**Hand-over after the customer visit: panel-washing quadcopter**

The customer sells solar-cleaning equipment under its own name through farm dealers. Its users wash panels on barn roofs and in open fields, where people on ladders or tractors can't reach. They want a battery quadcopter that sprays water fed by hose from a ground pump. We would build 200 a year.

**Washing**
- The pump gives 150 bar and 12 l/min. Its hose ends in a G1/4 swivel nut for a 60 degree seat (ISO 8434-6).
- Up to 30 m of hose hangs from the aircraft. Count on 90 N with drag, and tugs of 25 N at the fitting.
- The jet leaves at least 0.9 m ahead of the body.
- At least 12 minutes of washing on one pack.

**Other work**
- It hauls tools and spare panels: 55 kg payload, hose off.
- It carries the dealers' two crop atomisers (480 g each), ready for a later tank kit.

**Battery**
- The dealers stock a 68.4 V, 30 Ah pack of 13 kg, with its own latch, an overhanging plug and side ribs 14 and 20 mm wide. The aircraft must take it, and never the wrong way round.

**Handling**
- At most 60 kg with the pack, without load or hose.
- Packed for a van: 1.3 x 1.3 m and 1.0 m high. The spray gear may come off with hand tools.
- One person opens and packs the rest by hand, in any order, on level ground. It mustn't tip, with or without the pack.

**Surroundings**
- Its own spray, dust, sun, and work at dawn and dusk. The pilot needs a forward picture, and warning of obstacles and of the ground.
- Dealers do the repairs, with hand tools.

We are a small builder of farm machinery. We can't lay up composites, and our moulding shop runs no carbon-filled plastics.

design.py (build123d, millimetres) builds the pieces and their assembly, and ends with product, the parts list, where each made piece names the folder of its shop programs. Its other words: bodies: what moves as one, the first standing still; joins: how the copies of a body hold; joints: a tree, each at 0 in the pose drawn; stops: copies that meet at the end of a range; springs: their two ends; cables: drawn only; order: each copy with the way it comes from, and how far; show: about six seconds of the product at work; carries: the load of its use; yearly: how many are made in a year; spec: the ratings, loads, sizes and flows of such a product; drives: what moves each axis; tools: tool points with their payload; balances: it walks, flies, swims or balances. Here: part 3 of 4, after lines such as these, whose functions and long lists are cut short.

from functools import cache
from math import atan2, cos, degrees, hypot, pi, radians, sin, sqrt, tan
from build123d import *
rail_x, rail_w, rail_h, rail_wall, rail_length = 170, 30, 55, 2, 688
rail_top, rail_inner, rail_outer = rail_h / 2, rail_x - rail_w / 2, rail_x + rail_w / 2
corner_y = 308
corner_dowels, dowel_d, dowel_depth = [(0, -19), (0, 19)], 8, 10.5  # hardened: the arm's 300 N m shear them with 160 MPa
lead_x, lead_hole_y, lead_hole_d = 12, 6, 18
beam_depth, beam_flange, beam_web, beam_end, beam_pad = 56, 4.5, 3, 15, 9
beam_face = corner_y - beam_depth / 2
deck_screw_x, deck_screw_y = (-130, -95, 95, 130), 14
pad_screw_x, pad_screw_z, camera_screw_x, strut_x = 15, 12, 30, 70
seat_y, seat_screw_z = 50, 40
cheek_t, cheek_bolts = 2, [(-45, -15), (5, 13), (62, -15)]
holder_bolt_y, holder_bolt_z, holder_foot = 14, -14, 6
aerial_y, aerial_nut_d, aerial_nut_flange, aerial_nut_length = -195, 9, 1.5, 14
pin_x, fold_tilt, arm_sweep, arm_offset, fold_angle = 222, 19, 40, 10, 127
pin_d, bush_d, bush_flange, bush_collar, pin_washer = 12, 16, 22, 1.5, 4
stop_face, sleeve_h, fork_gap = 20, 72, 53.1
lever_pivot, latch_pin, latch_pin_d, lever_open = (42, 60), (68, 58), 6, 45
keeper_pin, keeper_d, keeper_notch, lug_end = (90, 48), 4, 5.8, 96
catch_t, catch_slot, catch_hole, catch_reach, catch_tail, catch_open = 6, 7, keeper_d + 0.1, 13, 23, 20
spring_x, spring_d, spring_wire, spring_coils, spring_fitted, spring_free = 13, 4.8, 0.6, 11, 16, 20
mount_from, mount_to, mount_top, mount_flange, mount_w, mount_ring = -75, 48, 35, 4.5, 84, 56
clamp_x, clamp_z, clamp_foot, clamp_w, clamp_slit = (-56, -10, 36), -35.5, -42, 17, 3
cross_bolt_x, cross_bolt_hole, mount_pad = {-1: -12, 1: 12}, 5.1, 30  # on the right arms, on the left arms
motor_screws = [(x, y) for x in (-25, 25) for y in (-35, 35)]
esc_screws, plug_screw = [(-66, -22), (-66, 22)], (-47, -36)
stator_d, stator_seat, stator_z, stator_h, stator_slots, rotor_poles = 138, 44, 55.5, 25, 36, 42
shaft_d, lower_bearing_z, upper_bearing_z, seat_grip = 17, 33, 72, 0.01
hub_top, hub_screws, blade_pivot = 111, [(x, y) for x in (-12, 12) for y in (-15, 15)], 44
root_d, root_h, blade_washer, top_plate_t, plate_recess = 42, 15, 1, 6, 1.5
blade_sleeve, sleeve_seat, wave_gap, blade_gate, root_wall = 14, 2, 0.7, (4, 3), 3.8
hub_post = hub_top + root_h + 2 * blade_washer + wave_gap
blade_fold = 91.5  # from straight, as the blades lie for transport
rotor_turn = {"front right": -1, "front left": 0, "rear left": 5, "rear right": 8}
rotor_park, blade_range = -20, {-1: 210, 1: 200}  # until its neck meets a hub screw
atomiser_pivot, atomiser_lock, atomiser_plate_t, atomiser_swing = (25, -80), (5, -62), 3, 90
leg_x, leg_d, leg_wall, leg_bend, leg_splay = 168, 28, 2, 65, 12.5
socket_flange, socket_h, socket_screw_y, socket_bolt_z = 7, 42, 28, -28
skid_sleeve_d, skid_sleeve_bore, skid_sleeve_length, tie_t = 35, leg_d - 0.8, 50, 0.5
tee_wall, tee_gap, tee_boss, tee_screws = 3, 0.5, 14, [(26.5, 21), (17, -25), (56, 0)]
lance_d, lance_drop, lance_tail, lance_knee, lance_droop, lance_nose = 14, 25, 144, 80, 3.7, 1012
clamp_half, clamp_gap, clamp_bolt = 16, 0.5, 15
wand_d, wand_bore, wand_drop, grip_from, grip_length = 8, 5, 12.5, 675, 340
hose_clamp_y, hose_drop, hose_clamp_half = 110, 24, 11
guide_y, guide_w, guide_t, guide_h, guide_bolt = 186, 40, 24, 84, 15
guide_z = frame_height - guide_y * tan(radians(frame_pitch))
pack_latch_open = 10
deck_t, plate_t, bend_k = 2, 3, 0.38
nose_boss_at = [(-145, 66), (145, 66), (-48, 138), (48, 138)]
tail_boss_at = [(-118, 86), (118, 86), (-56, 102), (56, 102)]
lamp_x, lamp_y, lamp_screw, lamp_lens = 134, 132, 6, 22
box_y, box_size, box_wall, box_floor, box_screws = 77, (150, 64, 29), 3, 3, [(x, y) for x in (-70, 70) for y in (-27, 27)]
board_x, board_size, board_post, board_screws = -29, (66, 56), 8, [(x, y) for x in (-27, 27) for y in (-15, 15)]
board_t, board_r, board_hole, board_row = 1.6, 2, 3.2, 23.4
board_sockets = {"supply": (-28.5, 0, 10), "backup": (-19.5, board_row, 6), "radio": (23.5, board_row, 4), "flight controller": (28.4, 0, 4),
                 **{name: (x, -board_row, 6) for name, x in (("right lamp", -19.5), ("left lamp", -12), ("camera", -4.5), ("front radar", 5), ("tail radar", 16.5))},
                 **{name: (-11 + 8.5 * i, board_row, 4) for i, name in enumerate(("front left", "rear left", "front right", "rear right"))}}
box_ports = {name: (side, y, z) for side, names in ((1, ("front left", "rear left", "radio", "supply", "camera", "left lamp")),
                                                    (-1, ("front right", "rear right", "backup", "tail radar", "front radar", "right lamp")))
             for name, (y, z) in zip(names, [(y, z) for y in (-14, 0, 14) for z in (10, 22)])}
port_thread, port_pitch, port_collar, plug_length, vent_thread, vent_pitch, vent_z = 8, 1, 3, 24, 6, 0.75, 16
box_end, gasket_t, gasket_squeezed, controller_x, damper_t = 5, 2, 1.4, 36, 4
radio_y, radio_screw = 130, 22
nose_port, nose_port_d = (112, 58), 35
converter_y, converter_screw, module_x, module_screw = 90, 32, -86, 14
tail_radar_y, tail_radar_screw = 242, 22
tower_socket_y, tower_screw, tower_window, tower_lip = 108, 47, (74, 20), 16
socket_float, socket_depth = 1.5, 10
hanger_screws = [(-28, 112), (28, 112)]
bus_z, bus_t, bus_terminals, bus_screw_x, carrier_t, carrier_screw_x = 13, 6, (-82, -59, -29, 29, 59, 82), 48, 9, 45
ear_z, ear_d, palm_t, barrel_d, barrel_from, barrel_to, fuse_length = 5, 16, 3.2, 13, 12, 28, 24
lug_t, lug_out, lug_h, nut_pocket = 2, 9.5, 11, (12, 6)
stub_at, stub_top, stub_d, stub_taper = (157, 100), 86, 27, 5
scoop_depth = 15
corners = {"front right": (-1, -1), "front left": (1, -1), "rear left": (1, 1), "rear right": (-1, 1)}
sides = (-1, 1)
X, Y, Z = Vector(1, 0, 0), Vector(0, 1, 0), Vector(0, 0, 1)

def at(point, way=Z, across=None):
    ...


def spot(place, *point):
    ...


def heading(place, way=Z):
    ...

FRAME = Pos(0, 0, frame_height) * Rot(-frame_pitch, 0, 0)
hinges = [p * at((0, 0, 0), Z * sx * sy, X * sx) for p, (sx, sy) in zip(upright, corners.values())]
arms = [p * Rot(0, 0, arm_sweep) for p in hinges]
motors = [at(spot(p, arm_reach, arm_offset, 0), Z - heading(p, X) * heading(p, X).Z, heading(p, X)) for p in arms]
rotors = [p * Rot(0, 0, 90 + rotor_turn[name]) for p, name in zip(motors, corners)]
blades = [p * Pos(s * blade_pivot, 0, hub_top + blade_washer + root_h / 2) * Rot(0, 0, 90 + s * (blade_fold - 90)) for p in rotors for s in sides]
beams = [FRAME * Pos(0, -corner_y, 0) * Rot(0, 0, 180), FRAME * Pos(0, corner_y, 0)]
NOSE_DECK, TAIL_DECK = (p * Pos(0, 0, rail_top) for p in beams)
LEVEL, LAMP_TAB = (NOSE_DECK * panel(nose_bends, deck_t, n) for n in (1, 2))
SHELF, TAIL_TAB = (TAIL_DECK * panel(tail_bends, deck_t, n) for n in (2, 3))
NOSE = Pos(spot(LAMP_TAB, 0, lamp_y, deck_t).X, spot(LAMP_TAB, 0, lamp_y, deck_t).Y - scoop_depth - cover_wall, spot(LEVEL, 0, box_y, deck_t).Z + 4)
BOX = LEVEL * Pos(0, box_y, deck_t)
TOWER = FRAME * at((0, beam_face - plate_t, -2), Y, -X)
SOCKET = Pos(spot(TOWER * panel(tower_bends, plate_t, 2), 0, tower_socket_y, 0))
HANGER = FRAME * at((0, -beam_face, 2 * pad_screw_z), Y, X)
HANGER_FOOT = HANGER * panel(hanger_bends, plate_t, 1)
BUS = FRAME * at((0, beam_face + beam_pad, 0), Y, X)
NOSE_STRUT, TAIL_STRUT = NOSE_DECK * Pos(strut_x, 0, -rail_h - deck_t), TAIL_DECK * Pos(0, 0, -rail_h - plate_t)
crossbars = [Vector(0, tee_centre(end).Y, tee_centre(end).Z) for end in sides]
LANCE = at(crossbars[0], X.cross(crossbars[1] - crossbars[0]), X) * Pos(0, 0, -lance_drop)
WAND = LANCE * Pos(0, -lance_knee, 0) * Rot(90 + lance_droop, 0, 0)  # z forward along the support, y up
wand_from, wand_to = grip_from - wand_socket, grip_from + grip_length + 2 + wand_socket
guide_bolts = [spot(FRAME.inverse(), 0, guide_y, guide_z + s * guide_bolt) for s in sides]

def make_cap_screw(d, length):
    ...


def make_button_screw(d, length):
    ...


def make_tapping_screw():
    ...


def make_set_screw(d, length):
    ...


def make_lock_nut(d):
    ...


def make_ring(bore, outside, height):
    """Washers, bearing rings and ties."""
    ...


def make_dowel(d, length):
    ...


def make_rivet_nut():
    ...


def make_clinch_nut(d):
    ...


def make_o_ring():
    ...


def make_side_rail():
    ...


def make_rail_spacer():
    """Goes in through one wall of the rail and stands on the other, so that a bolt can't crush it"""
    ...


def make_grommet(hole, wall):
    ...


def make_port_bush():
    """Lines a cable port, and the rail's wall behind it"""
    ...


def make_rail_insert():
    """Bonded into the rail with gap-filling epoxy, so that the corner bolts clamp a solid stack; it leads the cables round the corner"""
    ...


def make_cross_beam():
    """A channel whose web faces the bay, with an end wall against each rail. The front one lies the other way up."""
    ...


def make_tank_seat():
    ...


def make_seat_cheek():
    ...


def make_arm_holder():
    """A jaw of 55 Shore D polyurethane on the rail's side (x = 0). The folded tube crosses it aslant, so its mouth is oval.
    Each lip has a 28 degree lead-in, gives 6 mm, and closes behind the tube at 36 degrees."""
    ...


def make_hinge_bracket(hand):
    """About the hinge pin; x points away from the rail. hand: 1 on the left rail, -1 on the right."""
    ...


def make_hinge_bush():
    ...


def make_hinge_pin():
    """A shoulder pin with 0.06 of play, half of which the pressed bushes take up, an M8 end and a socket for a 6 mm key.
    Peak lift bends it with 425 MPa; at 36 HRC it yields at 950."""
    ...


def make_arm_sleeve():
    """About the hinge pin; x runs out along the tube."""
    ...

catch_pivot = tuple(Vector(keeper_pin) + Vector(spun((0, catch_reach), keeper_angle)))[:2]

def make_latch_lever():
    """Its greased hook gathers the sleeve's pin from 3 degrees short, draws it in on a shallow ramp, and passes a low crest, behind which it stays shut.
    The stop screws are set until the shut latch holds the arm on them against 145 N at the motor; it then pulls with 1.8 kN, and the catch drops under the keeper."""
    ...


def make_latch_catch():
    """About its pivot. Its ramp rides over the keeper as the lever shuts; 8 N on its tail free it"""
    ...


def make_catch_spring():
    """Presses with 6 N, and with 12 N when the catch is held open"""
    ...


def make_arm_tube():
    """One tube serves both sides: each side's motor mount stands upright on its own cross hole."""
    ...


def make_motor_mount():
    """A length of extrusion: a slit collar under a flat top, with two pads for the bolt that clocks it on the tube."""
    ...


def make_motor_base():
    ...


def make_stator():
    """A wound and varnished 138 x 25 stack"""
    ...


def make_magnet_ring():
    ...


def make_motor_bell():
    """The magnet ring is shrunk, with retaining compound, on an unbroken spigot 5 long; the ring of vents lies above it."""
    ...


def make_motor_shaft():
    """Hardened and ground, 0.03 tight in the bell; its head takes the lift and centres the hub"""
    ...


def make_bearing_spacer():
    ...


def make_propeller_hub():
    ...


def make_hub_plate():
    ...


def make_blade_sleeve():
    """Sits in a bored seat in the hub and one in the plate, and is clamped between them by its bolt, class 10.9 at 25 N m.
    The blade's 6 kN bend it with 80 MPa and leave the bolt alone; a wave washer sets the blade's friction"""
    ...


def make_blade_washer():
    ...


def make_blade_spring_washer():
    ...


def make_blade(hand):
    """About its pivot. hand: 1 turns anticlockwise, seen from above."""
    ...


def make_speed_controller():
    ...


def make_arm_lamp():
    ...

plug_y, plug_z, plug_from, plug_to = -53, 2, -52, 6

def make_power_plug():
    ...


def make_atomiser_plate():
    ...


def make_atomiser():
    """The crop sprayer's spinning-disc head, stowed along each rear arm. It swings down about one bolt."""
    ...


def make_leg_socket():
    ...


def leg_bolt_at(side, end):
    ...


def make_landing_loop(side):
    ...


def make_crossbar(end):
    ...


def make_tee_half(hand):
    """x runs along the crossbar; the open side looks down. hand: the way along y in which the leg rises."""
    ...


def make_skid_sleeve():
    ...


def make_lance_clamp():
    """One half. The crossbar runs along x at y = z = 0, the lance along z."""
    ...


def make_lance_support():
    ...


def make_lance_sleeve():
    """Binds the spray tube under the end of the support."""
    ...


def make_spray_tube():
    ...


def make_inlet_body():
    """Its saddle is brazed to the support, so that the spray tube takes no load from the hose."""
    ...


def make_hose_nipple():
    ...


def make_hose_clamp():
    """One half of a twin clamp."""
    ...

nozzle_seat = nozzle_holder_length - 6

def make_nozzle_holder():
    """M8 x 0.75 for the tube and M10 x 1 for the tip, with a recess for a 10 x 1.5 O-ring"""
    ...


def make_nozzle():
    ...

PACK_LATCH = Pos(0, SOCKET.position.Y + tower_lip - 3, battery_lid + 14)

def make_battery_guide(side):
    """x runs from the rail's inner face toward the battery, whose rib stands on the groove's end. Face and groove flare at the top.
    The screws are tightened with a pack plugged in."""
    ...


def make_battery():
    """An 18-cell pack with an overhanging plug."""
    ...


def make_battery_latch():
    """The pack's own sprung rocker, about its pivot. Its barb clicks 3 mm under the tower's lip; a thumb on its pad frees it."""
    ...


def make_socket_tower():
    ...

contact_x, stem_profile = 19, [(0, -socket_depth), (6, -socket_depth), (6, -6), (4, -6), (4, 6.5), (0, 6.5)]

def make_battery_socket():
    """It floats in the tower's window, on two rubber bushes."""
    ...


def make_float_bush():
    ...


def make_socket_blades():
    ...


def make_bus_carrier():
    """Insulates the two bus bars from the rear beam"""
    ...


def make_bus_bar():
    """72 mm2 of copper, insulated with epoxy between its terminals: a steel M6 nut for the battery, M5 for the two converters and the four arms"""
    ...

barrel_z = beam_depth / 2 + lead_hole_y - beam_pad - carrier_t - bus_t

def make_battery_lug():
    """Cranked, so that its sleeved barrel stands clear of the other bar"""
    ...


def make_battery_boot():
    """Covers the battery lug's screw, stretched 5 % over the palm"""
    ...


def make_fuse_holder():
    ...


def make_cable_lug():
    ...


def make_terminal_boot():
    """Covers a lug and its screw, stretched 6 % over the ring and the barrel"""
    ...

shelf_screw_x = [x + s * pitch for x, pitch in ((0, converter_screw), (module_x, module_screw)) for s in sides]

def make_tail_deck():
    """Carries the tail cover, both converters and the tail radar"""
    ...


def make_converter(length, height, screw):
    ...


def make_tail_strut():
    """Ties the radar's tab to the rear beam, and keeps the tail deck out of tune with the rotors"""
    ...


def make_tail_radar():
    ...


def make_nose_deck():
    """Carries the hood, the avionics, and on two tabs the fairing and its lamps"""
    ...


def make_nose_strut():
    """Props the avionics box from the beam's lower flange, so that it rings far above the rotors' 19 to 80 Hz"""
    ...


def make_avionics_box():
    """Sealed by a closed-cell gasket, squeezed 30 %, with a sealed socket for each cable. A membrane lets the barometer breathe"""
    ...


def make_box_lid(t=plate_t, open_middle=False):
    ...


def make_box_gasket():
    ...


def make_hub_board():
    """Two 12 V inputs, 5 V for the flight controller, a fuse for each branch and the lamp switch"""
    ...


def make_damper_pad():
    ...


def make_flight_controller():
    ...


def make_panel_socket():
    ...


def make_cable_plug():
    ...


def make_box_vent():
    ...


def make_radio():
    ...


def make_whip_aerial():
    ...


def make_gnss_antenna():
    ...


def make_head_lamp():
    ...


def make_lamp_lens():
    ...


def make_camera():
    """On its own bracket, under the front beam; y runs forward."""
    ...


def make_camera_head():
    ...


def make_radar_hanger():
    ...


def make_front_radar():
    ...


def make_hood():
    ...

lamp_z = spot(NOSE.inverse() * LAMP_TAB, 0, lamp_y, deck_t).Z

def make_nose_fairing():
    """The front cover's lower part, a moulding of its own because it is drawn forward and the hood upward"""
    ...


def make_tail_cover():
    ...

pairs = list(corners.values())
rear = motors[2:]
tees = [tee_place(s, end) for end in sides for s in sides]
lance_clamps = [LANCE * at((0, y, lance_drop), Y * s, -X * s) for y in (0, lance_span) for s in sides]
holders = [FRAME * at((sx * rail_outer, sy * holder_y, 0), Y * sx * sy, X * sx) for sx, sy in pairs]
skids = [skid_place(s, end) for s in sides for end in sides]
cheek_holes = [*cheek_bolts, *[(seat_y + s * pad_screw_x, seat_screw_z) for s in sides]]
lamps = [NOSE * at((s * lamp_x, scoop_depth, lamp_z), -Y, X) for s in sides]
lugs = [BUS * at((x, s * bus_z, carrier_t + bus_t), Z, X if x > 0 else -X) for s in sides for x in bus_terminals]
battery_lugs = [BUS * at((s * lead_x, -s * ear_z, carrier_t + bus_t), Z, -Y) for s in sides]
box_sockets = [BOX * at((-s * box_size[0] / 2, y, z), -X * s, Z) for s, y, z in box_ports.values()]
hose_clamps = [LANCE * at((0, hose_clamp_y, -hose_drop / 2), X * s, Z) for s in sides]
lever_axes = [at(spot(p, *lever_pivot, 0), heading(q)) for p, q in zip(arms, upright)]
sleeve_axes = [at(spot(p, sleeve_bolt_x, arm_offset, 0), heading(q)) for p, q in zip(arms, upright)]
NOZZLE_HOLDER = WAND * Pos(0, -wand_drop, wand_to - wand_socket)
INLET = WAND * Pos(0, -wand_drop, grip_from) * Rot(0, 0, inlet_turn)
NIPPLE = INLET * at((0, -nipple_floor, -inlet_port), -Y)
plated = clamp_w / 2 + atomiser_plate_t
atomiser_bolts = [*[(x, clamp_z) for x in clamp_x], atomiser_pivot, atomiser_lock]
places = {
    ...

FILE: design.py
    "Sleeve nut": [p * at((0, 0, 5 - sleeve_h / 2), -Z) for p in sleeve_axes],
    "Motor mount": motors,
    "Mount bolt": [p * at((cross_bolt_x[sx], mount_pad, 0), Y) for p, (sx, _) in zip(motors, pairs)],
    "Mount nut": [p * at((cross_bolt_x[sx], -mount_pad, 0), -Y) for p, (sx, _) in zip(motors, pairs)],
    "Clamp screw": [p * at((x, clamp_w / 2, clamp_z), Y) for p in motors[:2] for x in clamp_x],
    "Clamp nut": [p * at((x, -clamp_w / 2, clamp_z), -Y) for p in motors[:2] for x in clamp_x],
    "Atomiser plate": [p * at((0, y, 0), -Y, X) for p in rear for y in (-clamp_w / 2, plated)],
    "Atomiser": rear,
    "Atomiser screw": [p * at((x, plated, z), Y) for p in rear for x, z in atomiser_bolts],
    "Atomiser nut": [p * at((x, -plated, z), -Y) for p in rear for x, z in atomiser_bolts],
    "Speed controller": motors,
    "Arm lamp": motors,
    "Controller screw": [p * Pos(*q, mount_top + 4) for p in motors for q in esc_screws],
    "Power plug": motors,
    "Plug screw": [p * Pos(*plug_screw, mount_top) for p in motors],
    "Motor base": motors,
    "Motor screw": [p * at((*q, mount_top - mount_flange), -Z) for p in motors for q in motor_screws],
    "Stator": motors,
    "Upper bearing outer": [p * Pos(0, 0, upper_bearing_z) for p in motors],
    "Upper bearing inner": [p * Pos(0, 0, upper_bearing_z) for p in rotors],
    "Lower bearing outer": [p * Pos(0, 0, lower_bearing_z) for p in motors],
    "Lower bearing inner": [p * Pos(0, 0, lower_bearing_z) for p in rotors],
    "Bearing spacer": [p * Pos(0, 0, lower_bearing_z + 12) for p in rotors],
    "Motor bell": rotors,
    "Magnet ring": rotors,
    "Motor shaft": rotors,
    "Shaft washer": [p * at((0, 0, lower_bearing_z), -Z) for p in rotors],
    "Shaft screw": [p * at((0, 0, lower_bearing_z - 2), -Z) for p in rotors],
    "Propeller hub": rotors,
    "Hub screw": [p * Pos(*q, hub_top) for p in rotors for q in hub_screws],
    "Blade sleeve": [p * Pos(s * blade_pivot, 0, hub_top - sleeve_seat) for p in rotors for s in sides],
    "Blade washer": [p * Pos(s * blade_pivot, 0, z) for p in rotors for z in (hub_top, hub_top + blade_washer + root_h) for s in sides],
    "Blade spring washer": [p * Pos(s * blade_pivot, 0, hub_post - wave_gap) for p in rotors for s in sides],
    "Blade anticlockwise": blades[0:2] + blades[4:6],
    "Blade clockwise": blades[2:4] + blades[6:8],
    "Hub plate": [p * Pos(0, 0, hub_post) for p in rotors],
    "Blade bolt": [p * Pos(s * blade_pivot, 0, hub_post + top_plate_t) for p in rotors for s in sides],
    "Arm holder": holders,
    "Holder screw": [p * at((holder_foot, holder_bolt_z, s * holder_bolt_y), X) for p in holders for s in sides],
    "Holder nut": [p * at((-rail_w, holder_bolt_z, s * holder_bolt_y), -X) for p in holders for s in sides],
    "Tank seat": [*[FRAME * Pos(s * rail_x, seat_y, seat_screw_z) for s in sides], FRAME * Pos(0, -beam_face + plate_t + rail_w / 2, pad_screw_z) * Rot(0, 0, 90)],
    "Seat cheek": [FRAME * at((s * rail_x + x, 0, 0), X, Y) for s in sides for x in (-rail_w / 2 - cheek_t, rail_w / 2)],
    "Cheek screw": [FRAME * at((s * (rail_outer + cheek_t), y, z), X * s) for s in sides for y, z in cheek_holes],
    "Cheek nut": [FRAME * at((s * (rail_inner - cheek_t), y, z), -X * s) for s in sides for y, z in cheek_holes],
    "Seat screw": [FRAME * at((s * pad_screw_x, -beam_face + plate_t + rail_w, pad_screw_z), Y) for s in sides],
    "Leg socket": [FRAME * at((sx * leg_x, sy * corner_y, -rail_top), Z, X * sx) for sx, sy in pairs],
    "Socket screw": [FRAME * at((sx * rail_x, sy * corner_y + s * socket_screw_y, -rail_top - socket_flange), -Z) for sx, sy in pairs for s in sides],
    "Landing loop right": [Location()],
    "Landing loop left": [Location()],
    "Leg bolt": [at(leg_bolt_at(sx, sy) + heading(FRAME, Y) * 17, heading(FRAME, Y)) for sx, sy in pairs],
    "Leg nut": [at(leg_bolt_at(sx, sy) - heading(FRAME, Y) * 17, -heading(FRAME, Y)) for sx, sy in pairs],
    "Skid sleeve": [p * Pos(0, 0, -skid_sleeve_length / 2) for p in skids],
    "Skid tie": [p * Pos(0, 0, s * 13 - 2.3) for p in skids for s in sides],
    "Front crossbar": [at(crossbars[0], heading(tees[0]), X)],
    "Rear crossbar": [at(crossbars[1], heading(tees[2]), X)],
    "Tee half A": tees,
    "Tee half B": [p * Rot(180, 0, 0) for p in tees],

    "Tee screw": [p * at((*q, s * tee_boss), Z * s) for p, s in zip(tees, (1, -1, -1, 1)) for q in tee_screws],
    "Tee nut": [p * at((*q, -s * tee_boss), -Z * s) for p, s in zip(tees, (1, -1, -1, 1)) for q in tee_screws],
    "Lance clamp": lance_clamps,
    "Lance clamp screw": [p * Pos(s * clamp_bolt, t * clamp_bolt, clamp_half) for p in lance_clamps[::3] for s in sides for t in sides],
    "Lance clamp nut": [p * Pos(s * clamp_bolt, t * clamp_bolt, clamp_half) for p in lance_clamps[1:3] for s in sides for t in sides],
    "Lance set screw": [p * at((0, -lance_drop - lance_d / 2 - 10, clamp_half / 2), -Y) for p in lance_clamps],
    "Lance support": [LANCE],
    "Lance sleeve": [WAND * Pos(0, 0, grip_from)],
    "Spray tube": [WAND * Pos(0, -wand_drop, wand_from)],
    "Inlet body": [INLET],
    "Hose nipple": [NIPPLE],
    "Hose clamp": hose_clamps,
    "Hose clamp screw": [hose_clamps[0] * Pos(0, 0, hose_clamp_half)],
    "Hose clamp nut": [hose_clamps[1] * Pos(0, 0, hose_clamp_half)],
    "Nozzle holder": [NOZZLE_HOLDER],
    "Nozzle seal": [NOZZLE_HOLDER * Pos(0, 0, nozzle_seat - 0.575)],
    "Nozzle": [NOZZLE_HOLDER * Pos(0, 0, nozzle_seat)],
    "Battery guide": [at((-rail_inner, guide_y, guide_z), Z, X)],
    "Battery guide wide": [at((rail_inner, guide_y, guide_z), Z, -X)],
    "Guide screw": [FRAME * at((s * rail_outer, p.Y, p.Z), X * s) for s in sides for p in guide_bolts],
    "Battery": [Location()],
    "Battery latch": [PACK_LATCH],
    "Socket tower": [TOWER],
    "Tower screw": [TOWER * at((s * pad_screw_x, pad_screw_z + 2, 0), -Z) for s in sides],
    "Battery socket": [SOCKET],
    "Socket blades": [SOCKET * Rot(0, 0, turn) * Pos(contact_x, 0, 0) for turn in (180, 0)],
    "Float bush": [SOCKET * Pos(s * tower_screw, 0, 0) for s in sides],
    "Battery socket screw": [SOCKET * Pos(s * tower_screw, 0, 5) for s in sides],
    "Battery socket nut": [SOCKET * at((s * tower_screw, 0, -plate_t), -Z) for s in sides],
    "Bus carrier": [BUS],
    "Carrier screw": [BUS * Pos(s * carrier_screw_x, 0, carrier_t - 5) for s in sides],
    "Bus bar": [BUS * Rot(0, 0, turn) * Pos(0, -bus_z, carrier_t) for turn in (180, 0)],
    "Bar nut": [p * at((0, 0, -bus_t), -Z) for p in battery_lugs],
    "Bar screw": [BUS * Pos(t * bus_screw_x, s * bus_z, carrier_t + bus_t) for s in sides for t in sides],
    "Cable lug": lugs,
    "Terminal washer": [p * Pos(0, 0, lug_t) for p in lugs],
    "Terminal screw": [p * Pos(0, 0, lug_t + 0.5) for p in lugs],
    "Terminal boot": [p * Pos(0, 0, 0.5) for p in lugs],
    "Battery lug": battery_lugs,
    "Battery lug washer": [p * Pos(0, 0, palm_t) for p in battery_lugs],
    "Battery lug screw": [p * Pos(0, 0, palm_t + 1.5) for p in battery_lugs],
    "Battery boot": [p * Pos(0, 0, 0.5) for p in battery_lugs],
    "Fuse holder": [p * Pos(lug_out, 0, lug_h + 4) for p in lugs[2:4]],
    "Tail deck": [TAIL_DECK],
    "Nose deck": [NOSE_DECK],
    "Tail strut": [TAIL_STRUT],
    "Tail strut screw": [TAIL_STRUT * at((s * camera_screw_x, deck_screw_y, 0), -Z) for s in sides],
    "Nose strut": [NOSE_STRUT * Pos(x, 0, 0) for x in (0, -2 * strut_x)],
    "Nose strut screw": [NOSE_STRUT * at((x, deck_screw_y, 0), -Z) for x in (0, -2 * strut_x)],
    "Deck grommet": [LEVEL * Pos(s * nose_port[0], nose_port[1], deck_t) for s in sides],
    "Deck screw": [p * Pos(x, deck_screw_y, deck_t) for p in (NOSE_DECK, TAIL_DECK) for x in deck_screw_x],
    "Converter": [SHELF * Pos(0, converter_y, 0)],
    "Backup converter": [SHELF * Pos(module_x, converter_y, 0)],
    "Converter screw": [SHELF * Pos(x, converter_y, deck_t) for x in shelf_screw_x],
    "Tail radar": [TAIL_TAB * Pos(0, tail_radar_y, deck_t)],
    "Tail radar screw": [TAIL_TAB * at((0, tail_radar_y + s * tail_radar_screw, -plate_t), -Z) for s in sides],
    "Avionics box": [BOX],
    "Box screw": [BOX * at((x, y, -deck_t * (2 if y > 0 else 1)), -Z) for x, y in box_screws],
    "Hub board": [BOX * Pos(board_x, 0, board_post)],
    "Board screw": [BOX * Pos(board_x + x, y, board_post + board_t) for x, y in board_screws],
    "Damper pad": [BOX * Pos(controller_x, 0, box_floor)],
    "Flight controller": [BOX * Pos(controller_x, 0, box_floor + damper_t)],
    "Panel socket": box_sockets,
    "Cable plug": [p * Pos(0, 0, port_collar) for p in box_sockets],
    "Box vent": [BOX * at((controller_x, -box_size[1] / 2, vent_z), -Y)],
    "Box gasket": [BOX * Pos(0, 0, box_size[2])],
    "Box lid": [BOX * Pos(0, 0, box_size[2] + gasket_squeezed)],
    "Lid screw": [BOX * Pos(*p, box_size[2] + gasket_squeezed + plate_t) for p in box_screws],
    "Radio": [LEVEL * Pos(0, radio_y, 0)],
    "Radio screw": [LEVEL * Pos(s * radio_screw, radio_y, deck_t) for s in sides],
    "Whip aerial": [FRAME * at((s * rail_x, aerial_y, -rail_top - aerial_nut_flange), -Z) for s in sides],
    "Aerial nut": [FRAME * at((s * rail_x, aerial_y, -rail_top), -Z) for s in sides],
    "GNSS antenna": [NOSE * Pos(s * stub_at[0], stub_at[1], 0) for s in sides],
    "Camera": [beams[0] * Pos(0, 0, -rail_top)],
    "Camera head": [beams[0] * Pos(0, 0, -rail_top)],
    "Camera screw": [beams[0] * at((s * camera_screw_x, deck_screw_y, -rail_top - 4), -Z) for s in sides],
    "Radar hanger": [HANGER],
    "Front radar": [Pos(spot(HANGER_FOOT, 0, hanger_screws[0][1], 0))],
    "Radar screw": [HANGER_FOOT * Pos(*p, plate_t) for p in hanger_screws],
    "Hood": [NOSE],
    "Nose fairing": [NOSE],
    "Tail cover": [TAIL_DECK],
    "Cover screw": [*[LEVEL * at((*p, 0), -Z) for p in nose_boss_at], *[SHELF * at((*p, 0), -Z) for p in tail_boss_at]],
    "Head lamp": lamps,
    "Lamp lens": [p * Pos(0, s * lamp_lens, 10) for p in lamps for s in sides],
    "Lamp screw": [p * Pos(0, s * lamp_screw, 10) for p in lamps for s in sides],
    "Lamp nut": [LAMP_TAB * at((s * lamp_x, lamp_y + t * lamp_screw, 0), -Z) for s in sides for t in sides],
}

if __name__ == "__main__":
    assembly = Compound(children=[
        *[place * make_side_rail() for place in places["Side rail"]],  # Side rail
        *[place * make_rail_insert() for place in places["Rail insert"]],  # Rail insert
        *[place * make_dowel(dowel_d, 50) for place in places["Corner dowel"]],  # Corner dowel
        *[place * make_rail_spacer() for place in places["Rail spacer"]],  # Rail spacer
        *[place * make_cross_beam() for place in places["Cross beam"]],  # Cross beam
        *[place * make_grommet(lead_hole_d, beam_flange) for place in places["Grommet"]],  # Grommet
        *[place * make_port_bush() for place in places["Port bush"]],  # Port bush
        *[place * make_hinge_bracket(-1) for place in places["Hinge bracket right"]],  # Hinge bracket right
        *[place * make_hinge_bracket(1) for place in places["Hinge bracket left"]],  # Hinge bracket left
        *[place * make_cap_screw(6, 40) for place in places["Corner bolt"]],  # Corner bolt
        *[place * make_cap_screw(8, 50) for place in places["Corner screw"]],  # Corner screw
        *[place * make_hinge_bush() for place in places["Hinge bush"]],  # Hinge bush
        *[place * make_set_screw(6, 12) for place in places["Stop screw"]],  # Stop screw
        *[place * make_hinge_pin() for place in places["Hinge pin"]],  # Hinge pin
        *[place * make_ring(8.4, 21, pin_washer) for place in places["Hinge washer"]],  # Hinge washer
        *[place * make_lock_nut(8) for place in places["Hinge nut"]],  # Hinge nut
        *[place * make_latch_lever() for place in places["Latch lever"]],  # Latch lever
        *[place * make_latch_catch() for place in places["Latch catch"]],  # Latch catch
        *[place * make_dowel(keeper_d, 32) for place in places["Catch pin"]],  # Catch pin
        *[place * make_catch_spring() for place in places["Catch spring"]],  # Catch spring
        *[place * make_button_screw(6, 60) for place in places["Lever screw"]],  # Lever screw
        *[place * make_lock_nut(6) for place in places["Lever nut"]],  # Lever nut
        *[place * make_ring(6.4, 12, 0.5) for place in places["Lever spring washer"]],  # Lever spring washer
        *[place * make_arm_sleeve() for place in places["Arm sleeve"]],  # Arm sleeve
        *[place * make_dowel(latch_pin_d, 50) for place in places["Latch pin"]],  # Latch pin
        *[place * make_dowel(keeper_d, 50) for place in places["Keeper pin"]],  # Keeper pin
        *[place * make_arm_tube() for place in places["Arm tube"]],  # Arm tube
        *[place * make_cap_screw(5, 70) for place in places["Sleeve bolt"]],  # Sleeve bolt
        *[place * make_lock_nut(5) for place in places["Sleeve nut"]],  # Sleeve nut
        *[place * make_motor_mount() for place in places["Motor mount"]],  # Motor mount
        *[place * make_cap_screw(5, 70) for place in places["Mount bolt"]],  # Mount bolt
        *[place * make_lock_nut(5) for place in places["Mount nut"]],  # Mount nut
        *[place * make_cap_screw(5, 25) for place in places["Clamp screw"]],  # Clamp screw
        *[place * make_lock_nut(5) for place in places["Clamp nut"]],  # Clamp nut
        *[place * make_atomiser_plate() for place in places["Atomiser plate"]],  # Atomiser plate
        *[place * make_atomiser() for place in places["Atomiser"]],  # Atomiser
        *[place * make_cap_screw(5, 30) for place in places["Atomiser screw"]],  # Atomiser screw
        *[place * make_lock_nut(5) for place in places["Atomiser nut"]],  # Atomiser nut
        *[place * make_speed_controller() for place in places["Speed controller"]],  # Speed controller
        *[place * make_arm_lamp() for place in places["Arm lamp"]],  # Arm lamp
        *[place * make_button_screw(4, 8) for place in places["Controller screw"]],  # Controller screw
        *[place * make_power_plug() for place in places["Power plug"]],  # Power plug
        *[place * make_button_screw(4, 12) for place in places["Plug screw"]],  # Plug screw
        *[place * make_motor_base() for place in places["Motor base"]],  # Motor base
        *[place * make_cap_screw(6, 16) for place in places["Motor screw"]],  # Motor screw
        *[place * make_stator() for place in places["Stator"]],  # Stator
        *[place * make_ring(23.2, 35, 10) for place in places["Upper bearing outer"]],  # Upper bearing outer
        *[place * make_ring(shaft_d, 22.8, 10) for place in places["Upper bearing inner"]],  # Upper bearing inner
        *[place * make_ring(24.8, 40, 12) for place in places["Lower bearing outer"]],  # Lower bearing outer
        *[place * make_ring(shaft_d, 24.4, 12) for place in places["Lower bearing inner"]],  # Lower bearing inner
        *[place * make_bearing_spacer() for place in places["Bearing spacer"]],  # Bearing spacer
        *[place * make_motor_bell() for place in places["Motor bell"]],  # Motor bell
        *[place * make_magnet_ring() for place in places["Magnet ring"]],  # Magnet ring
        *[place * make_motor_shaft() for place in places["Motor shaft"]],  # Motor shaft
        *[place * make_ring(8.4, 24, 2) for place in places["Shaft washer"]],  # Shaft washer
        *[place * make_button_screw(8, 16) for place in places["Shaft screw"]],  # Shaft screw
        *[place * make_propeller_hub() for place in places["Propeller hub"]],  # Propeller hub
        *[place * make_cap_screw(6, 20) for place in places["Hub screw"]],  # Hub screw
        *[place * make_blade_sleeve() for place in places["Blade sleeve"]],  # Blade sleeve
        *[place * make_blade_washer() for place in places["Blade washer"]],  # Blade washer
        *[place * make_blade_spring_washer() for place in places["Blade spring washer"]],  # Blade spring washer
        *[place * make_blade(1) for place in places["Blade anticlockwise"]],  # Blade anticlockwise
        *[place * make_blade(-1) for place in places["Blade clockwise"]],  # Blade clockwise
        *[place * make_hub_plate() for place in places["Hub plate"]],  # Hub plate
        *[place * make_button_screw(8, 35) for place in places["Blade bolt"]],  # Blade bolt
        *[place * make_arm_holder() for place in places["Arm holder"]],  # Arm holder
        *[place * make_button_screw(5, 45) for place in places["Holder screw"]],  # Holder screw
        *[place * make_lock_nut(5) for place in places["Holder nut"]],  # Holder nut
        *[place * make_tank_seat() for place in places["Tank seat"]],  # Tank seat
        *[place * make_seat_cheek() for place in places["Seat cheek"]],  # Seat cheek
        *[place * make_button_screw(5, 40) for place in places["Cheek screw"]],  # Cheek screw
        *[place * make_lock_nut(5) for place in places["Cheek nut"]],  # Cheek nut
        *[place * make_button_screw(5, 40) for place in places["Seat screw"]],  # Seat screw
        *[place * make_leg_socket() for place in places["Leg socket"]],  # Leg socket
        *[place * make_cap_screw(6, 20) for place in places["Socket screw"]],  # Socket screw
        *[place * make_landing_loop(-1) for place in places["Landing loop right"]],  # Landing loop right
        *[place * make_landing_loop(1) for place in places["Landing loop left"]],  # Landing loop left
        *[place * make_button_screw(5, 40) for place in places["Leg bolt"]],  # Leg bolt
        *[place * make_lock_nut(5) for place in places["Leg nut"]],  # Leg nut
        *[place * make_skid_sleeve() for place in places["Skid sleeve"]],  # Skid sleeve
        *[place * make_ring(skid_sleeve_d, skid_sleeve_d + 2 * tie_t, 4.6) for place in places["Skid tie"]],  # Skid tie
        *[place * make_crossbar(-1) for place in places["Front crossbar"]],  # Front crossbar
        *[place * make_crossbar(1) for place in places["Rear crossbar"]],  # Rear crossbar
        *[place * make_tee_half(1) for place in places["Tee half A"]],  # Tee half A
        *[place * make_tee_half(-1) for place in places["Tee half B"]],  # Tee half B
        *[place * make_button_screw(4, 35) for place in places["Tee screw"]],  # Tee screw
        *[place * make_lock_nut(4) for place in places["Tee nut"]],  # Tee nut
        *[place * make_lance_clamp() for place in places["Lance clamp"]],  # Lance clamp
        *[place * make_button_screw(4, 40) for place in places["Lance clamp screw"]],  # Lance clamp screw
        *[place * make_lock_nut(4) for place in places["Lance clamp nut"]],  # Lance clamp nut
        *[place * make_set_screw(5, 10) for place in places["Lance set screw"]],  # Lance set screw
        *[place * make_lance_support() for place in places["Lance support"]],  # Lance support
        *[place * make_lance_sleeve() for place in places["Lance sleeve"]],  # Lance sleeve
        *[place * make_spray_tube() for place in places["Spray tube"]],  # Spray tube
        *[place * make_inlet_body() for place in places["Inlet body"]],  # Inlet body
        *[place * make_hose_nipple() for place in places["Hose nipple"]],  # Hose nipple
        *[place * make_hose_clamp() for place in places["Hose clamp"]],  # Hose clamp
        *[place * make_button_screw(5, 30) for place in places["Hose clamp screw"]],  # Hose clamp screw
        *[place * make_lock_nut(5) for place in places["Hose clamp nut"]],  # Hose clamp nut
        *[place * make_nozzle_holder() for place in places["Nozzle holder"]],  # Nozzle holder
        *[place * make_o_ring() for place in places["Nozzle seal"]],  # Nozzle seal
        *[place * make_nozzle() for place in places["Nozzle"]],  # Nozzle
        *[place * make_battery_guide(-1) for place in places["Battery guide"]],  # Battery guide
        *[place * make_battery_guide(1) for place in places["Battery guide wide"]],  # Battery guide wide
        *[place * make_button_screw(5, 40) for place in places["Guide screw"]],  # Guide screw
        *[place * make_battery() for place in places["Battery"]],  # Battery
        *[place * make_battery_latch() for place in places["Battery latch"]],  # Battery latch
        *[place * make_socket_tower() for place in places["Socket tower"]],  # Socket tower
        *[place * make_button_screw(5, 10) for place in places["Tower screw"]],  # Tower screw
        *[place * make_battery_socket() for place in places["Battery socket"]],  # Battery socket
        *[place * make_socket_blades() for place in places["Socket blades"]],  # Socket blades
        *[place * make_float_bush() for place in places["Float bush"]],  # Float bush
        *[place * make_button_screw(4, 10) for place in places["Battery socket screw"]],  # Battery socket screw
        *[place * make_clinch_nut(4) for place in places["Battery socket nut"]],  # Battery socket nut
        *[place * make_bus_carrier() for place in places["Bus carrier"]],  # Bus carrier
        *[place * make_cap_screw(5, 12) for place in places["Carrier screw"]],  # Carrier screw
        *[place * make_bus_bar() for place in places["Bus bar"]],  # Bus bar
        *[place * make_clinch_nut(6) for place in places["Bar nut"]],  # Bar nut
        *[place * make_button_screw(4, 14) for place in places["Bar screw"]],  # Bar screw
        *[place * make_cable_lug() for place in places["Cable lug"]],  # Cable lug
        *[place * make_ring(5.3, 10, 0.5) for place in places["Terminal washer"]],  # Terminal washer
        *[place * make_cap_screw(5, 8) for place in places["Terminal screw"]],  # Terminal screw
        *[place * make_terminal_boot() for place in places["Terminal boot"]],  # Terminal boot
        *[place * make_battery_lug() for place in places["Battery lug"]],  # Battery lug
        *[place * make_ring(6.4, 14, 1.5) for place in places["Battery lug washer"]],  # Battery lug washer
        *[place * make_cap_screw(6, 16) for place in places["Battery lug screw"]],  # Battery lug screw
        *[place * make_battery_boot() for place in places["Battery boot"]],  # Battery boot
        *[place * make_fuse_holder() for place in places["Fuse holder"]],  # Fuse holder
        *[place * make_tail_deck() for place in places["Tail deck"]],  # Tail deck
        *[place * make_nose_deck() for place in places["Nose deck"]],  # Nose deck
        *[place * make_tail_strut() for place in places["Tail strut"]],  # Tail strut
        *[place * make_button_screw(4, 8) for place in places["Tail strut screw"]],  # Tail strut screw
        *[place * make_nose_strut() for place in places["Nose strut"]],  # Nose strut
        *[place * make_button_screw(4, 6) for place in places["Nose strut screw"]],  # Nose strut screw
        *[place * make_grommet(nose_port_d, deck_t) for place in places["Deck grommet"]],  # Deck grommet
        *[place * make_button_screw(4, 6) for place in places["Deck screw"]],  # Deck screw
        *[place * make_converter(80, 22, converter_screw) for place in places["Converter"]],  # Converter
        *[place * make_converter(40, 16, module_screw) for place in places["Backup converter"]],  # Backup converter
        *[place * make_button_screw(4, 8) for place in places["Converter screw"]],  # Converter screw
        *[place * make_tail_radar() for place in places["Tail radar"]],  # Tail radar
        *[place * make_button_screw(4, 12) for place in places["Tail radar screw"]],  # Tail radar screw
        *[place * make_avionics_box() for place in places["Avionics box"]],  # Avionics box
        *[place * make_button_screw(3, 10) for place in places["Box screw"]],  # Box screw
        *[place * make_hub_board() for place in places["Hub board"]],  # Hub board
        *[place * make_button_screw(3, 5) for place in places["Board screw"]],  # Board screw
        *[place * make_damper_pad() for place in places["Damper pad"]],  # Damper pad
        *[place * make_flight_controller() for place in places["Flight controller"]],  # Flight controller
        *[place * make_panel_socket() for place in places["Panel socket"]],  # Panel socket
        *[place * make_cable_plug() for place in places["Cable plug"]],  # Cable plug
        *[place * make_box_vent() for place in places["Box vent"]],  # Box vent
        *[place * make_box_gasket() for place in places["Box gasket"]],  # Box gasket
        *[place * make_box_lid() for place in places["Box lid"]],  # Box lid
        *[place * make_button_screw(3, 8) for place in places["Lid screw"]],  # Lid screw
        *[place * make_radio() for place in places["Radio"]],  # Radio
        *[place * make_button_screw(3, 8) for place in places["Radio screw"]],  # Radio screw
        *[place * make_whip_aerial() for place in places["Whip aerial"]],  # Whip aerial
        *[place * make_rivet_nut() for place in places["Aerial nut"]],  # Aerial nut
        *[place * make_gnss_antenna() for place in places["GNSS antenna"]],  # GNSS antenna
        *[place * make_camera() for place in places["Camera"]],  # Camera
        *[place * make_camera_head() for place in places["Camera head"]],  # Camera head
        *[place * make_button_screw(4, 8) for place in places["Camera screw"]],  # Camera screw
        *[place * make_radar_hanger() for place in places["Radar hanger"]],  # Radar hanger
        *[place * make_front_radar() for place in places["Front radar"]],  # Front radar
        *[place * make_button_screw(5, 12) for place in places["Radar screw"]],  # Radar screw
        *[place * make_hood() for place in places["Hood"]],  # Hood
        *[place * make_nose_fairing() for place in places["Nose fairing"]],  # Nose fairing
        *[place * make_tail_cover() for place in places["Tail cover"]],  # Tail cover
        *[place * make_tapping_screw() for place in places["Cover screw"]],  # Cover screw
        *[place * make_head_lamp() for place in places["Head lamp"]],  # Head lamp
        *[place * make_lamp_lens() for place in places["Lamp lens"]],  # Lamp lens
        *[place * make_button_screw(3, 16) for place in places["Lamp screw"]],  # Lamp screw
        *[place * make_clinch_nut(3) for place in places["Lamp nut"]],  # Lamp nut
    ])

# ---------------------------------------------------------------- bodies and joints


def named(piece, share=0, shares=1):
    """The names of a piece's copies, or of one of so many equal shares of them."""
    each = len(places[piece]) // shares
    return [f"{piece}-{share * each + n + 1}" for n in range(each)]


def xyz(v):
    return [round(c, 4) for c in v]


def bracket_of(k):
    return ("Hinge bracket right-1", "Hinge bracket left-1", "Hinge bracket left-2", "Hinge bracket right-2")[k]


def blades_of(k):
    return named("Blade clockwise" if k % 2 else "Blade anticlockwise", k // 2, 2)


def clamp_parts(k):
    pieces = ("Clamp screw", "Clamp nut") if k < 2 else ("Atomiser plate", "Atomiser screw", "Atomiser nut")
    return [copy for piece in pieces for copy in named(piece, k % 2, 2)]


on_arm = ("Arm sleeve", "Hinge pin", "Hinge washer", "Hinge nut", "Latch pin", "Keeper pin", "Arm tube", "Sleeve bolt", "Sleeve nut", "Motor mount", "Mount bolt", "Mount nut",
          "Speed controller", "Arm lamp", "Controller screw", "Power plug", "Plug screw", "Motor base", "Motor screw", "Stator", "Upper bearing outer", "Lower bearing outer")
on_rotor = ("Motor bell", "Magnet ring", "Motor shaft", "Upper bearing inner", "Lower bearing inner", "Bearing spacer", "Shaft washer", "Shaft screw", "Propeller hub", "Hub screw",
            "Blade sleeve", "Blade washer", "Blade spring washer", "Hub plate", "Blade bolt")
parked = {corner: rotor_park - sx * sy * rotor_turn[corner] for corner, (sx, sy) in corners.items() if sy > 0}
bodies, joints, stops, drives, joins, springs = {"frame": named("Cross beam")}, [], [], [], [], []
for k, corner in enumerate(corners):
    n, sx, sy = k + 1, *corners[corner]
    bodies[f"{corner} arm"] = [copy for piece in on_arm for copy in named(piece, k, 4)] + clamp_parts(k)
    bodies[f"{corner} lever"] = [f"Latch lever-{n}", f"Catch pin-{n}", f"Catch spring-{n}"]
    bodies[f"{corner} catch"] = [f"Latch catch-{n}"]
    bodies[f"{corner} rotor"] = [copy for piece in on_rotor for copy in named(piece, k, 4)]
    open_blades = {f"{corner} blade {b}": blade_fold for b in (1, 2)}
    # The rear feet reach far enough for the front arms to be folded first, even without the battery and the lance.
    # A rear rotor is turned outward before its arm folds, so that its blades pass the landing gear
    joints += [{"name": f"{corner} latch", "type": "hinge", "on": "frame", "moves": f"{corner} lever", "at": xyz(lever_axes[k].position), "axis": xyz(heading(hinges[k])),
                "range": [0, lever_open], "after": {f"{corner} catch": catch_open}, "holds_by": [f"Lever spring washer-{2 * n}", f"Latch lever-{n}"]},
               {"name": f"{corner} catch", "type": "hinge", "on": f"{corner} lever", "moves": f"{corner} catch", "at": xyz(spot(arms[k], *catch_pivot, 0)), "axis": xyz(-heading(hinges[k])),
                "range": [0, catch_open]},
               {"name": f"{corner} fold", "type": "hinge", "on": "frame", "moves": f"{corner} arm", "at": xyz(hinges[k].position), "axis": xyz(-heading(hinges[k])),
                "range": [0, fold_angle], "after": {f"{corner} latch": lever_open, **({f"{corner} rotor": parked[corner]} if sy > 0 else {})}, "holds_by": [f"Latch lever-{n}", f"Latch pin-{n}"]},
               {"name": f"{corner} rotor", "type": "hinge", "on": f"{corner} arm", "moves": f"{corner} rotor", "at": xyz(spot(motors[k], 0, 0, stator_z)),
                "axis": xyz(heading(motors[k]) * sx * sy), "after": open_blades}]
    for b, (s, blade) in enumerate(zip(sides, blades_of(k))):
        bodies[f"{corner} blade {b + 1}"] = [blade]
        joints.append({"name": f"{corner} blade {b + 1}", "type": "hinge", "on": f"{corner} rotor", "moves": f"{corner} blade {b + 1}", "at": xyz(blades[2 * k + b].position),
                       "axis": xyz(heading(motors[k]) * -s), "range": [0, blade_range[s * sx * sy]], "holds_by": [named("Blade washer", k, 4)[2 + b], blade]})
    stops += [{"joint": f"{corner} fold", "at": 0, "between": [f"Arm sleeve-{n}", f"Stop screw-{2 * n}"]},
              {"joint": f"{corner} fold", "at": fold_angle, "between": [f"Arm tube-{n}", f"Arm holder-{n}"]},
              {"joint": f"{corner} latch", "at": 0, "between": [f"Latch lever-{n}", f"Latch pin-{n}"]},
              {"joint": f"{corner} latch", "at": lever_open, "between": [f"Latch lever-{n}", bracket_of(k)]},
              *[{"joint": f"{corner} catch", "at": end, "between": [f"Latch catch-{n}", f"Latch lever-{n}"]} for end in (0, catch_open)]]
    springs.append({"copy": f"Catch spring-{n}", "from": [f"{corner} lever", xyz(spot(places["Catch spring"][k], 0, 0, 0))],
                    "to": [f"{corner} catch", xyz(spot(places["Catch spring"][k], 0, 0, spring_fitted))]})
    # 45 rpm a volt is 0.21 N m an ampere: 80 A in the phases give 17 N m, 165 A give 35
    drives.append({"joint": f"{corner} rotor", "by": [f"Stator-{n}", f"Magnet ring-{n}"], "rated": 17, "peak": 35, "speed": 2400 * 6})
    joins += [*[[bush, bracket_of(k), "press"] for bush in named("Hinge bush", k, 4)],
              *[[bush, seat, "press"] for bush, seat in zip(named("Port bush", k, 4), (f"Cross beam-{k // 2 + 1}", bracket_of(k)))],
              *[[f"{a}-{n}", f"{b}-{n}", how] for a, b, how in (
                  ("Latch pin", "Arm sleeve", "glue"), ("Keeper pin", "Arm sleeve", "glue"), ("Catch pin", "Latch lever", "glue"),
                  ("Arm tube", "Arm sleeve", "glue"), ("Motor mount", "Arm tube", "clamp"), ("Stator", "Motor base", "glue"),
                  ("Upper bearing outer", "Motor base", "press"), ("Lower bearing outer", "Motor base", "press"), ("Magnet ring", "Motor bell", "press"), ("Motor shaft", "Motor bell", "press"))],
              [f"Rail insert-{n}", f"Side rail-{1 if sx < 0 else 2}", "glue"], [f"Skid sleeve-{n}", f"Landing loop {'right' if k < 2 else 'left'}-1", "press"], *[[tie, f"Skid sleeve-{n}", "clamp"] for tie in named("Skid tie", k, 4)]]
for n, (side, motor) in enumerate(zip(("left", "right"), rear), 1):
    bodies[f"{side} atomiser"] = [f"Atomiser-{n}"]
    joints.append({"name": f"{side} atomiser", "type": "hinge", "on": f"rear {side} arm", "moves": f"{side} atomiser", "at": xyz(spot(motor, atomiser_pivot[0], 0, atomiser_pivot[1])),
                   "axis": xyz(heading(motor, -Y)), "range": [0, atomiser_swing], "holds_by": [f"Atomiser plate-{2 * n}", f"Atomiser-{n}"]})
    stops += [{"joint": f"{side} atomiser", "at": end, "between": [f"Atomiser-{n}", named("Atomiser screw", n - 1, 2)[-1]]} for end in (0, atomiser_swing)]
# The battery stands in its guides, held down by its latch, and is lifted out by hand
bodies["battery"], bodies["battery latch"] = ["Battery-1"], ["Battery latch-1"]

joints += [{"name": "battery", "type": "slide", "on": "frame", "moves": "battery", "at": [0, guide_y, guide_z], "axis": [0, 0, 1], "range": [0, 300], "comes_out": True, "holds_by": "hand",
            "after": {"battery latch": pack_latch_open}},
           {"name": "battery latch", "type": "hinge", "on": "battery", "moves": "battery latch", "at": xyz(PACK_LATCH.position), "axis": [1, 0, 0], "range": [0, pack_latch_open],
            "holds_by": ["Battery latch-1", "Battery-1"]}]
# Screws in tapped metal take threadlocker, and the nozzle holder takes thread sealant. The latch's pins are set with retaining compound.
joins += [*[[f"{piece}-1", "Inlet body-1", "solder"] for piece in ("Hose nipple", "Spray tube", "Lance support")], *[[copy, "Lance support-1", "clamp"] for copy in named("Hose clamp")],
          *[[*pair, "press"] for a, b in (("Bar nut", "Bus bar"), ("Battery boot", "Battery lug")) for pair in zip(named(a), named(b))],
          *[[f"Aerial nut-{n}", f"Side rail-{n}", "crimp"] for n in (1, 2)], *[[copy, "Nose deck-1", "press"] for copy in named("Lamp nut")],
          *[[copy, "Socket tower-1", "press"] for copy in named("Battery socket nut")], *[[*pair, "press"] for pair in zip(named("Terminal boot"), named("Cable lug"))],
          ["Spray tube-1", "Lance sleeve-1", "glue"], ["Lance sleeve-1", "Lance support-1", "glue"],
          ["Damper pad-1", "Avionics box-1", "glue"], ["Flight controller-1", "Damper pad-1", "glue"], *[[copy, "Hood-1", "glue"] for copy in named("GNSS antenna")]]

# ---------------------------------------------------------------- cables


def cable(d, finish, *runs):
    """Straight runs, each (body, place, point, ...), joined by bends of a little over three diameters."""
    knots = [(body, spot(place, *p)) for body, place, *points in runs for p in points]
    ways = [(b[1] - a[1]).normalized() for a, b in zip(knots, knots[1:])]
    needs = [0, *[3.3 * d * tan(radians(u.get_angle(v)) / 2) for u, v in zip(ways, ways[1:])], 0]
    fits = [min(1, 0.98 * (b[1] - a[1]).length / max(p + q, 0.01)) for a, b, p, q in zip(knots, knots[1:], needs, needs[1:])]
    marks = [(*knots[0], ways[0])]
    for i, (body, p) in enumerate(knots[1:-1], 1):
        reach = needs[i] * min(fits[i - 1], fits[i])
        marks += [(knots[i - 1][0], p - ways[i - 1] * reach, ways[i - 1]), (body, p + ways[i] * reach, ways[i])]
    marks.append((*knots[-1], ways[-1]))
    marks = [m for m, before in zip(marks, [None, *marks]) if not before or (m[1] - before[1]).length > 2]
    return {"d": d, "finish": finish, "through": [[body, xyz(p), xyz(way)] for body, p, way in marks]}


def into_arm(k, port, bight, tube):
    """From the port in a hinge bracket round the side of the pin that closes, so that folding slackens the cable; a wave in the tube takes up the slack.
    port, bight and tube are the cable's (y, z) in the port, beside the pin and in the tube."""
    arm, up = f"{list(corners)[k]} arm", pairs[k][0] * pairs[k][1]
    (port_y, port_z), (bight_y, z), (y, lane) = port, bight, tube
    return [("frame", hinges[k], (-28, port_y, port_z * up)), (arm, hinges[k], (0, bight_y, z * up)), (arm, arms[k], (24, -5, z * up), (70, -3, z * up)),
            (arm, motors[k], (-600, y + 10, lane), (-520, y - 10, lane), (-440, y, lane))]


def plugged(socket):
    """Down from under the lid into one of the board's sockets."""
    x, y, height = board_sockets[socket]
    return (board_x + x, y, lead_z), (board_x + x, y, board_post + board_t + height)


def from_box(socket):
    """From its plug on the box, down through the nose deck."""
    side, y, z = box_ports[socket]
    end = box_size[0] / 2 + port_collar + plug_length
    out = end + 9 + z / 3 + max(y, 0) / 2
    return [("frame", BOX, (-side * end, y, z), (-side * out, y, z), *[(-side * (end + 7 + z / 3), y / 2 - 17, h) for h in ((4, -18) if y > 0 else (-18,))])]


def cores(socket):
    """Inside the box, from the back of a panel socket to the board."""
    side, y, z = box_ports[socket]
    wall = box_size[0] / 2 - box_end
    return ("frame", BOX, (-side * wall, y, z), *[(-side * (wall - 4.5), y, h) for h in (z, lead_z)], *plugged(socket))


def along_rail(side, x, z):
    return ("frame", FRAME, (side * 126, -corner_y + 3, z), (side * (rail_x + x), -corner_y + 3, z), (side * (rail_x + x), corner_y - 3, z))


# Rails and what hangs on them:
#   68.4 V: battery (18 cells, 30 Ah; its button and management board switch and fuse it) - blade socket - two 35 mm2 silicone leads, M6 lugs - bus bars
#           (65 A hovering empty, 205 A with the full payload, 590 A peak)
#   68.4 V: bus bars - two 8 AWG leads an arm (51 A with the full payload, 147 A peak) - power plug - speed controller (200 A peak) - three 10 AWG phases - stator
#   12 V, 10 A: 5 A fuse at the bar - converter - left rail - hub board - a resettable fuse each for both head lamps (switched), camera, front and tail radar
#   12 V, 2 A: 5 A fuse at the bar - backup converter - right rail - hub board
#   Either 12 V rail, through a diode: 5 V for the flight controller, and a resettable fuse for the radio link with its two whip aerials and two GNSS antennas
#   Throttle and telemetry: one shielded cable to each speed controller, which also drives its arm lamp. There are no brakes or encoders.
#   CAN: a bus of its own for each radar, ended with 120 ohms on the board and in the radar. Video: a coaxial lead from the camera to the radio link.
#   Stop: the transmitter disarms the controllers, and they stop by themselves when their signal is lost.
red, black, grey = "red rubber", "black rubber", "dark grey rubber"
lug_top = carrier_t + bus_t + lug_h
lead_z = 27.5
cables = [cable(1.3, grey, cores(socket)) for socket in box_ports]
for k, (corner, (sx, sy)) in enumerate(corners.items()):
    arm = f"{corner} arm"
    for pole, finish in ((1, red), (-1, black)):
        x = sx * (bus_terminals[-1 if sy > 0 else -2] + lug_out)
        start = ("frame", BUS, (x, -pole * bus_z, lug_top), (x, -pole * bus_z, lug_top + 21), (sx * 112, -pole * (6 if sy > 0 else 3.2), lug_top + 17 - 4 * sy))
        if sy > 0:
            feed = [start, ("frame", FRAME, (sx * 132, corner_y + 4, pole * 6))]
        else:
            feed = [start, ("frame", FRAME, (sx * 132, corner_y - 3, pole * 3.2), (sx * 173, corner_y - 3, pole * 3.2), (sx * 167, -corner_y - 2, pole * 3.2))]
        turn = mount_to + 14 + 4 * pole
        cables += [cable(6, finish, *feed, *into_arm(k, (3, 5 * pole), (-21, 9 * pole), (0, 6.5 * pole)),
                         (arm, motors[k], (turn, 0, 6.5 * pole), (turn, plug_y, plug_z + 5 * pole), (plug_to, plug_y, plug_z + 5 * pole))),
                   cable(6, black, (arm, motors[k], (plug_from, plug_y, plug_z + 5 * pole), (-100 + 8 * pole, -42, plug_z + 5 * pole), (-100 + 8 * pole, -40, mount_top)))]
    for i in (-1, 0, 1):
        cables.append(cable(5, black, (arm, motors[k], (-100 + 8 * i, 38, mount_top), (-100 + 8 * i, 46 - 4 * i, 4 * i), (-8 * i, 62, 4 * i), (-8 * i, 62, stator_z - 4))))
    route = [("frame", FRAME, (sx * 126, -corner_y - 3, 0))] if sy < 0 else [along_rail(sx, 7, 2.5)]
    cables.append(cable(4, grey, *from_box(corner), *route, *into_arm(k, (-3, 0), (-13, 2.5), (7, 12)),
                        (arm, motors[k], (mount_to + 16, 7, 12), (mount_to + 16, 36, 12), (-118, 34, 12), (-118, 34, mount_top))))
    if sy > 0:  # The atomiser is not used for washing: its feed hose and its lead end at the hinge
        cables.append(cable(10, "white plastic", ("frame", FRAME, (sx * 240, 180, -22), (sx * 218, 262, -6)), (arm, arms[k], (-2, -22, 0), (22, -5, 0), (70, -3, 0)),
                            (arm, motors[k], (-450, 0, -14), (mount_to + 22, 0, -14), (mount_to + 22, 0, atomiser_pivot[1]), (atomiser_pivot[0] + 33, 0, atomiser_pivot[1]))))
        x, z = atomiser_pivot
        cables.append(cable(4, black, (arm, arms[k], (2, -9, -2.5 * sx), (22, 2, -2.5 * sx), (70, 2, -2.5 * sx)), (arm, motors[k], (-450, 0, 14), (mount_to + 34, 0, 14), (mount_to + 34, 0, z + 20), (x + 34, 0, z - 74)),
                            (f"{corner.split()[1]} atomiser", motors[k], (x, 0, z - 74), (x, 0, z - 33))))
for pole, finish in ((1, red), (-1, black)):
    lug = battery_lugs[pole > 0]
    cables.append(cable(11.5, finish, ("frame", SOCKET, (pole * lead_x, 0, -socket_depth), (pole * lead_x, 0, -socket_depth - 12.5)),
                        ("frame", FRAME, (pole * lead_x, corner_y + lead_hole_y, 50.5)), ("frame", lug, (barrel_to, 0, barrel_z))))
    for x, unit, under in ((bus_terminals[3] + lug_out, 0, -22), (bus_terminals[2] - lug_out, module_x + 30, -16)):
        cables.append(cable(3, finish, ("frame", BUS, (x, -pole * bus_z, lug_top), (x, -pole * bus_z, 73 - 4 * pole)), ("frame", SHELF, (x + unit * 0.7 - 4 * pole - 4, converter_y - 4 * pole, under))))
for socket, side, lane, x, under in (("supply", 1, (7, -2.5), 20, -22), ("backup", -1, (-9, 3), module_x - 12, -16)):
    cables.append(cable(4, black, *from_box(socket), along_rail(side, *lane), ("frame", FRAME, (side * 126, corner_y - 3, lane[1]), (side * 110, corner_y + 45, 0)),
                        ("frame", SHELF, (x, converter_y, -52), (x, converter_y, under))))
cables.append(cable(4, black, *from_box("tail radar"), along_rail(-1, 7, -2.5), ("frame", FRAME, (-126, corner_y - 3, -2.5), (-100, corner_y + 50, 0)),
                    ("frame", TAIL_TAB, (-52, tail_radar_y - 8, -28), (0, tail_radar_y, -24), (0, tail_radar_y, deck_t))))
for side in sides:
    lamp = NOSE * Pos(side * lamp_x, scoop_depth, lamp_z + lamp_lens)
    cables += [cable(3, black, *from_box("left lamp" if side > 0 else "right lamp"), ("frame", lamp, (0, 16, 0), (0, 0, 0))),
               cable(2.5, black, ("frame", NOSE, (side * stub_at[0], stub_at[1], 36), (side * 152, stub_at[1] - 8, 14), (side * 120, 52, 12), (side * 116, 48, -20), (side * 24, 30, -15)),
                     ("frame", LEVEL, (-side * 24, radio_y - 22, -9))),
               cable(2.5, black, ("frame", FRAME, (side * rail_x, aerial_y, 12.5 - rail_top), (side * rail_x, aerial_y, -4), (side * 161, -250, -4), (side * 161, -corner_y - 6, -4),
                                  (side * 120, -corner_y - 6, -4)), ("frame", NOSE, (side * 14, 36, -16)), ("frame", LEVEL, (-side * 14, radio_y - 22, -9)))]
cables += [cable(3, black, *from_box("camera"), ("frame", beams[0], (-80, 60, -70), (-44, 60, -70))),
           cable(3, black, *from_box("front radar"), ("frame", beams[0], (100, 40, -50), (90, -30, -55)), ("frame", places["Front radar"][0], (-70, 0, 14), (-70, 0, 0))),
           cable(3, black, *from_box("radio"), ("frame", LEVEL, (-90, 100, -24), (-60, radio_y, -9), (-31, radio_y, -9))),
           cable(3, black, ("frame", beams[0], (44, 60, -70), (58, 60, -70), (58, 70, -40)), ("frame", LEVEL, (52, radio_y, -9), (31, radio_y, -9))),
           cable(1.3, grey, ("frame", BOX, (controller_x - 22, 0, 16), (controller_x - 27, 0, 16), (controller_x - 27, 0, lead_z), *plugged("flight controller")))]

# ---------------------------------------------------------------- order of assembly


def bring(copies, way, travel):
    return {"put": [copies] if isinstance(copies, str) else copies, "from": xyz(way), "travel": travel}


def fit(piece, share=0, shares=1, travel=45, way=Z):
    """Copies that come in along one of their own axes, as screws and nuts do; those with the same way go in one step."""
    steps = {}
    for copy in named(piece, share, shares):
        along = heading(places[piece][int(copy.rpartition("-")[2]) - 1], way)
        steps.setdefault(tuple(round(c, 3) + 0 for c in along), bring([], along, travel))["put"].append(copy)
    return list(steps.values())


def group(name, first, steps, way, travel):
    return [{"group": name, "steps": [{"put": [first]}, *steps]}, bring(f"@{name}", way, travel)]


up, aft = heading(FRAME), heading(FRAME, Y)
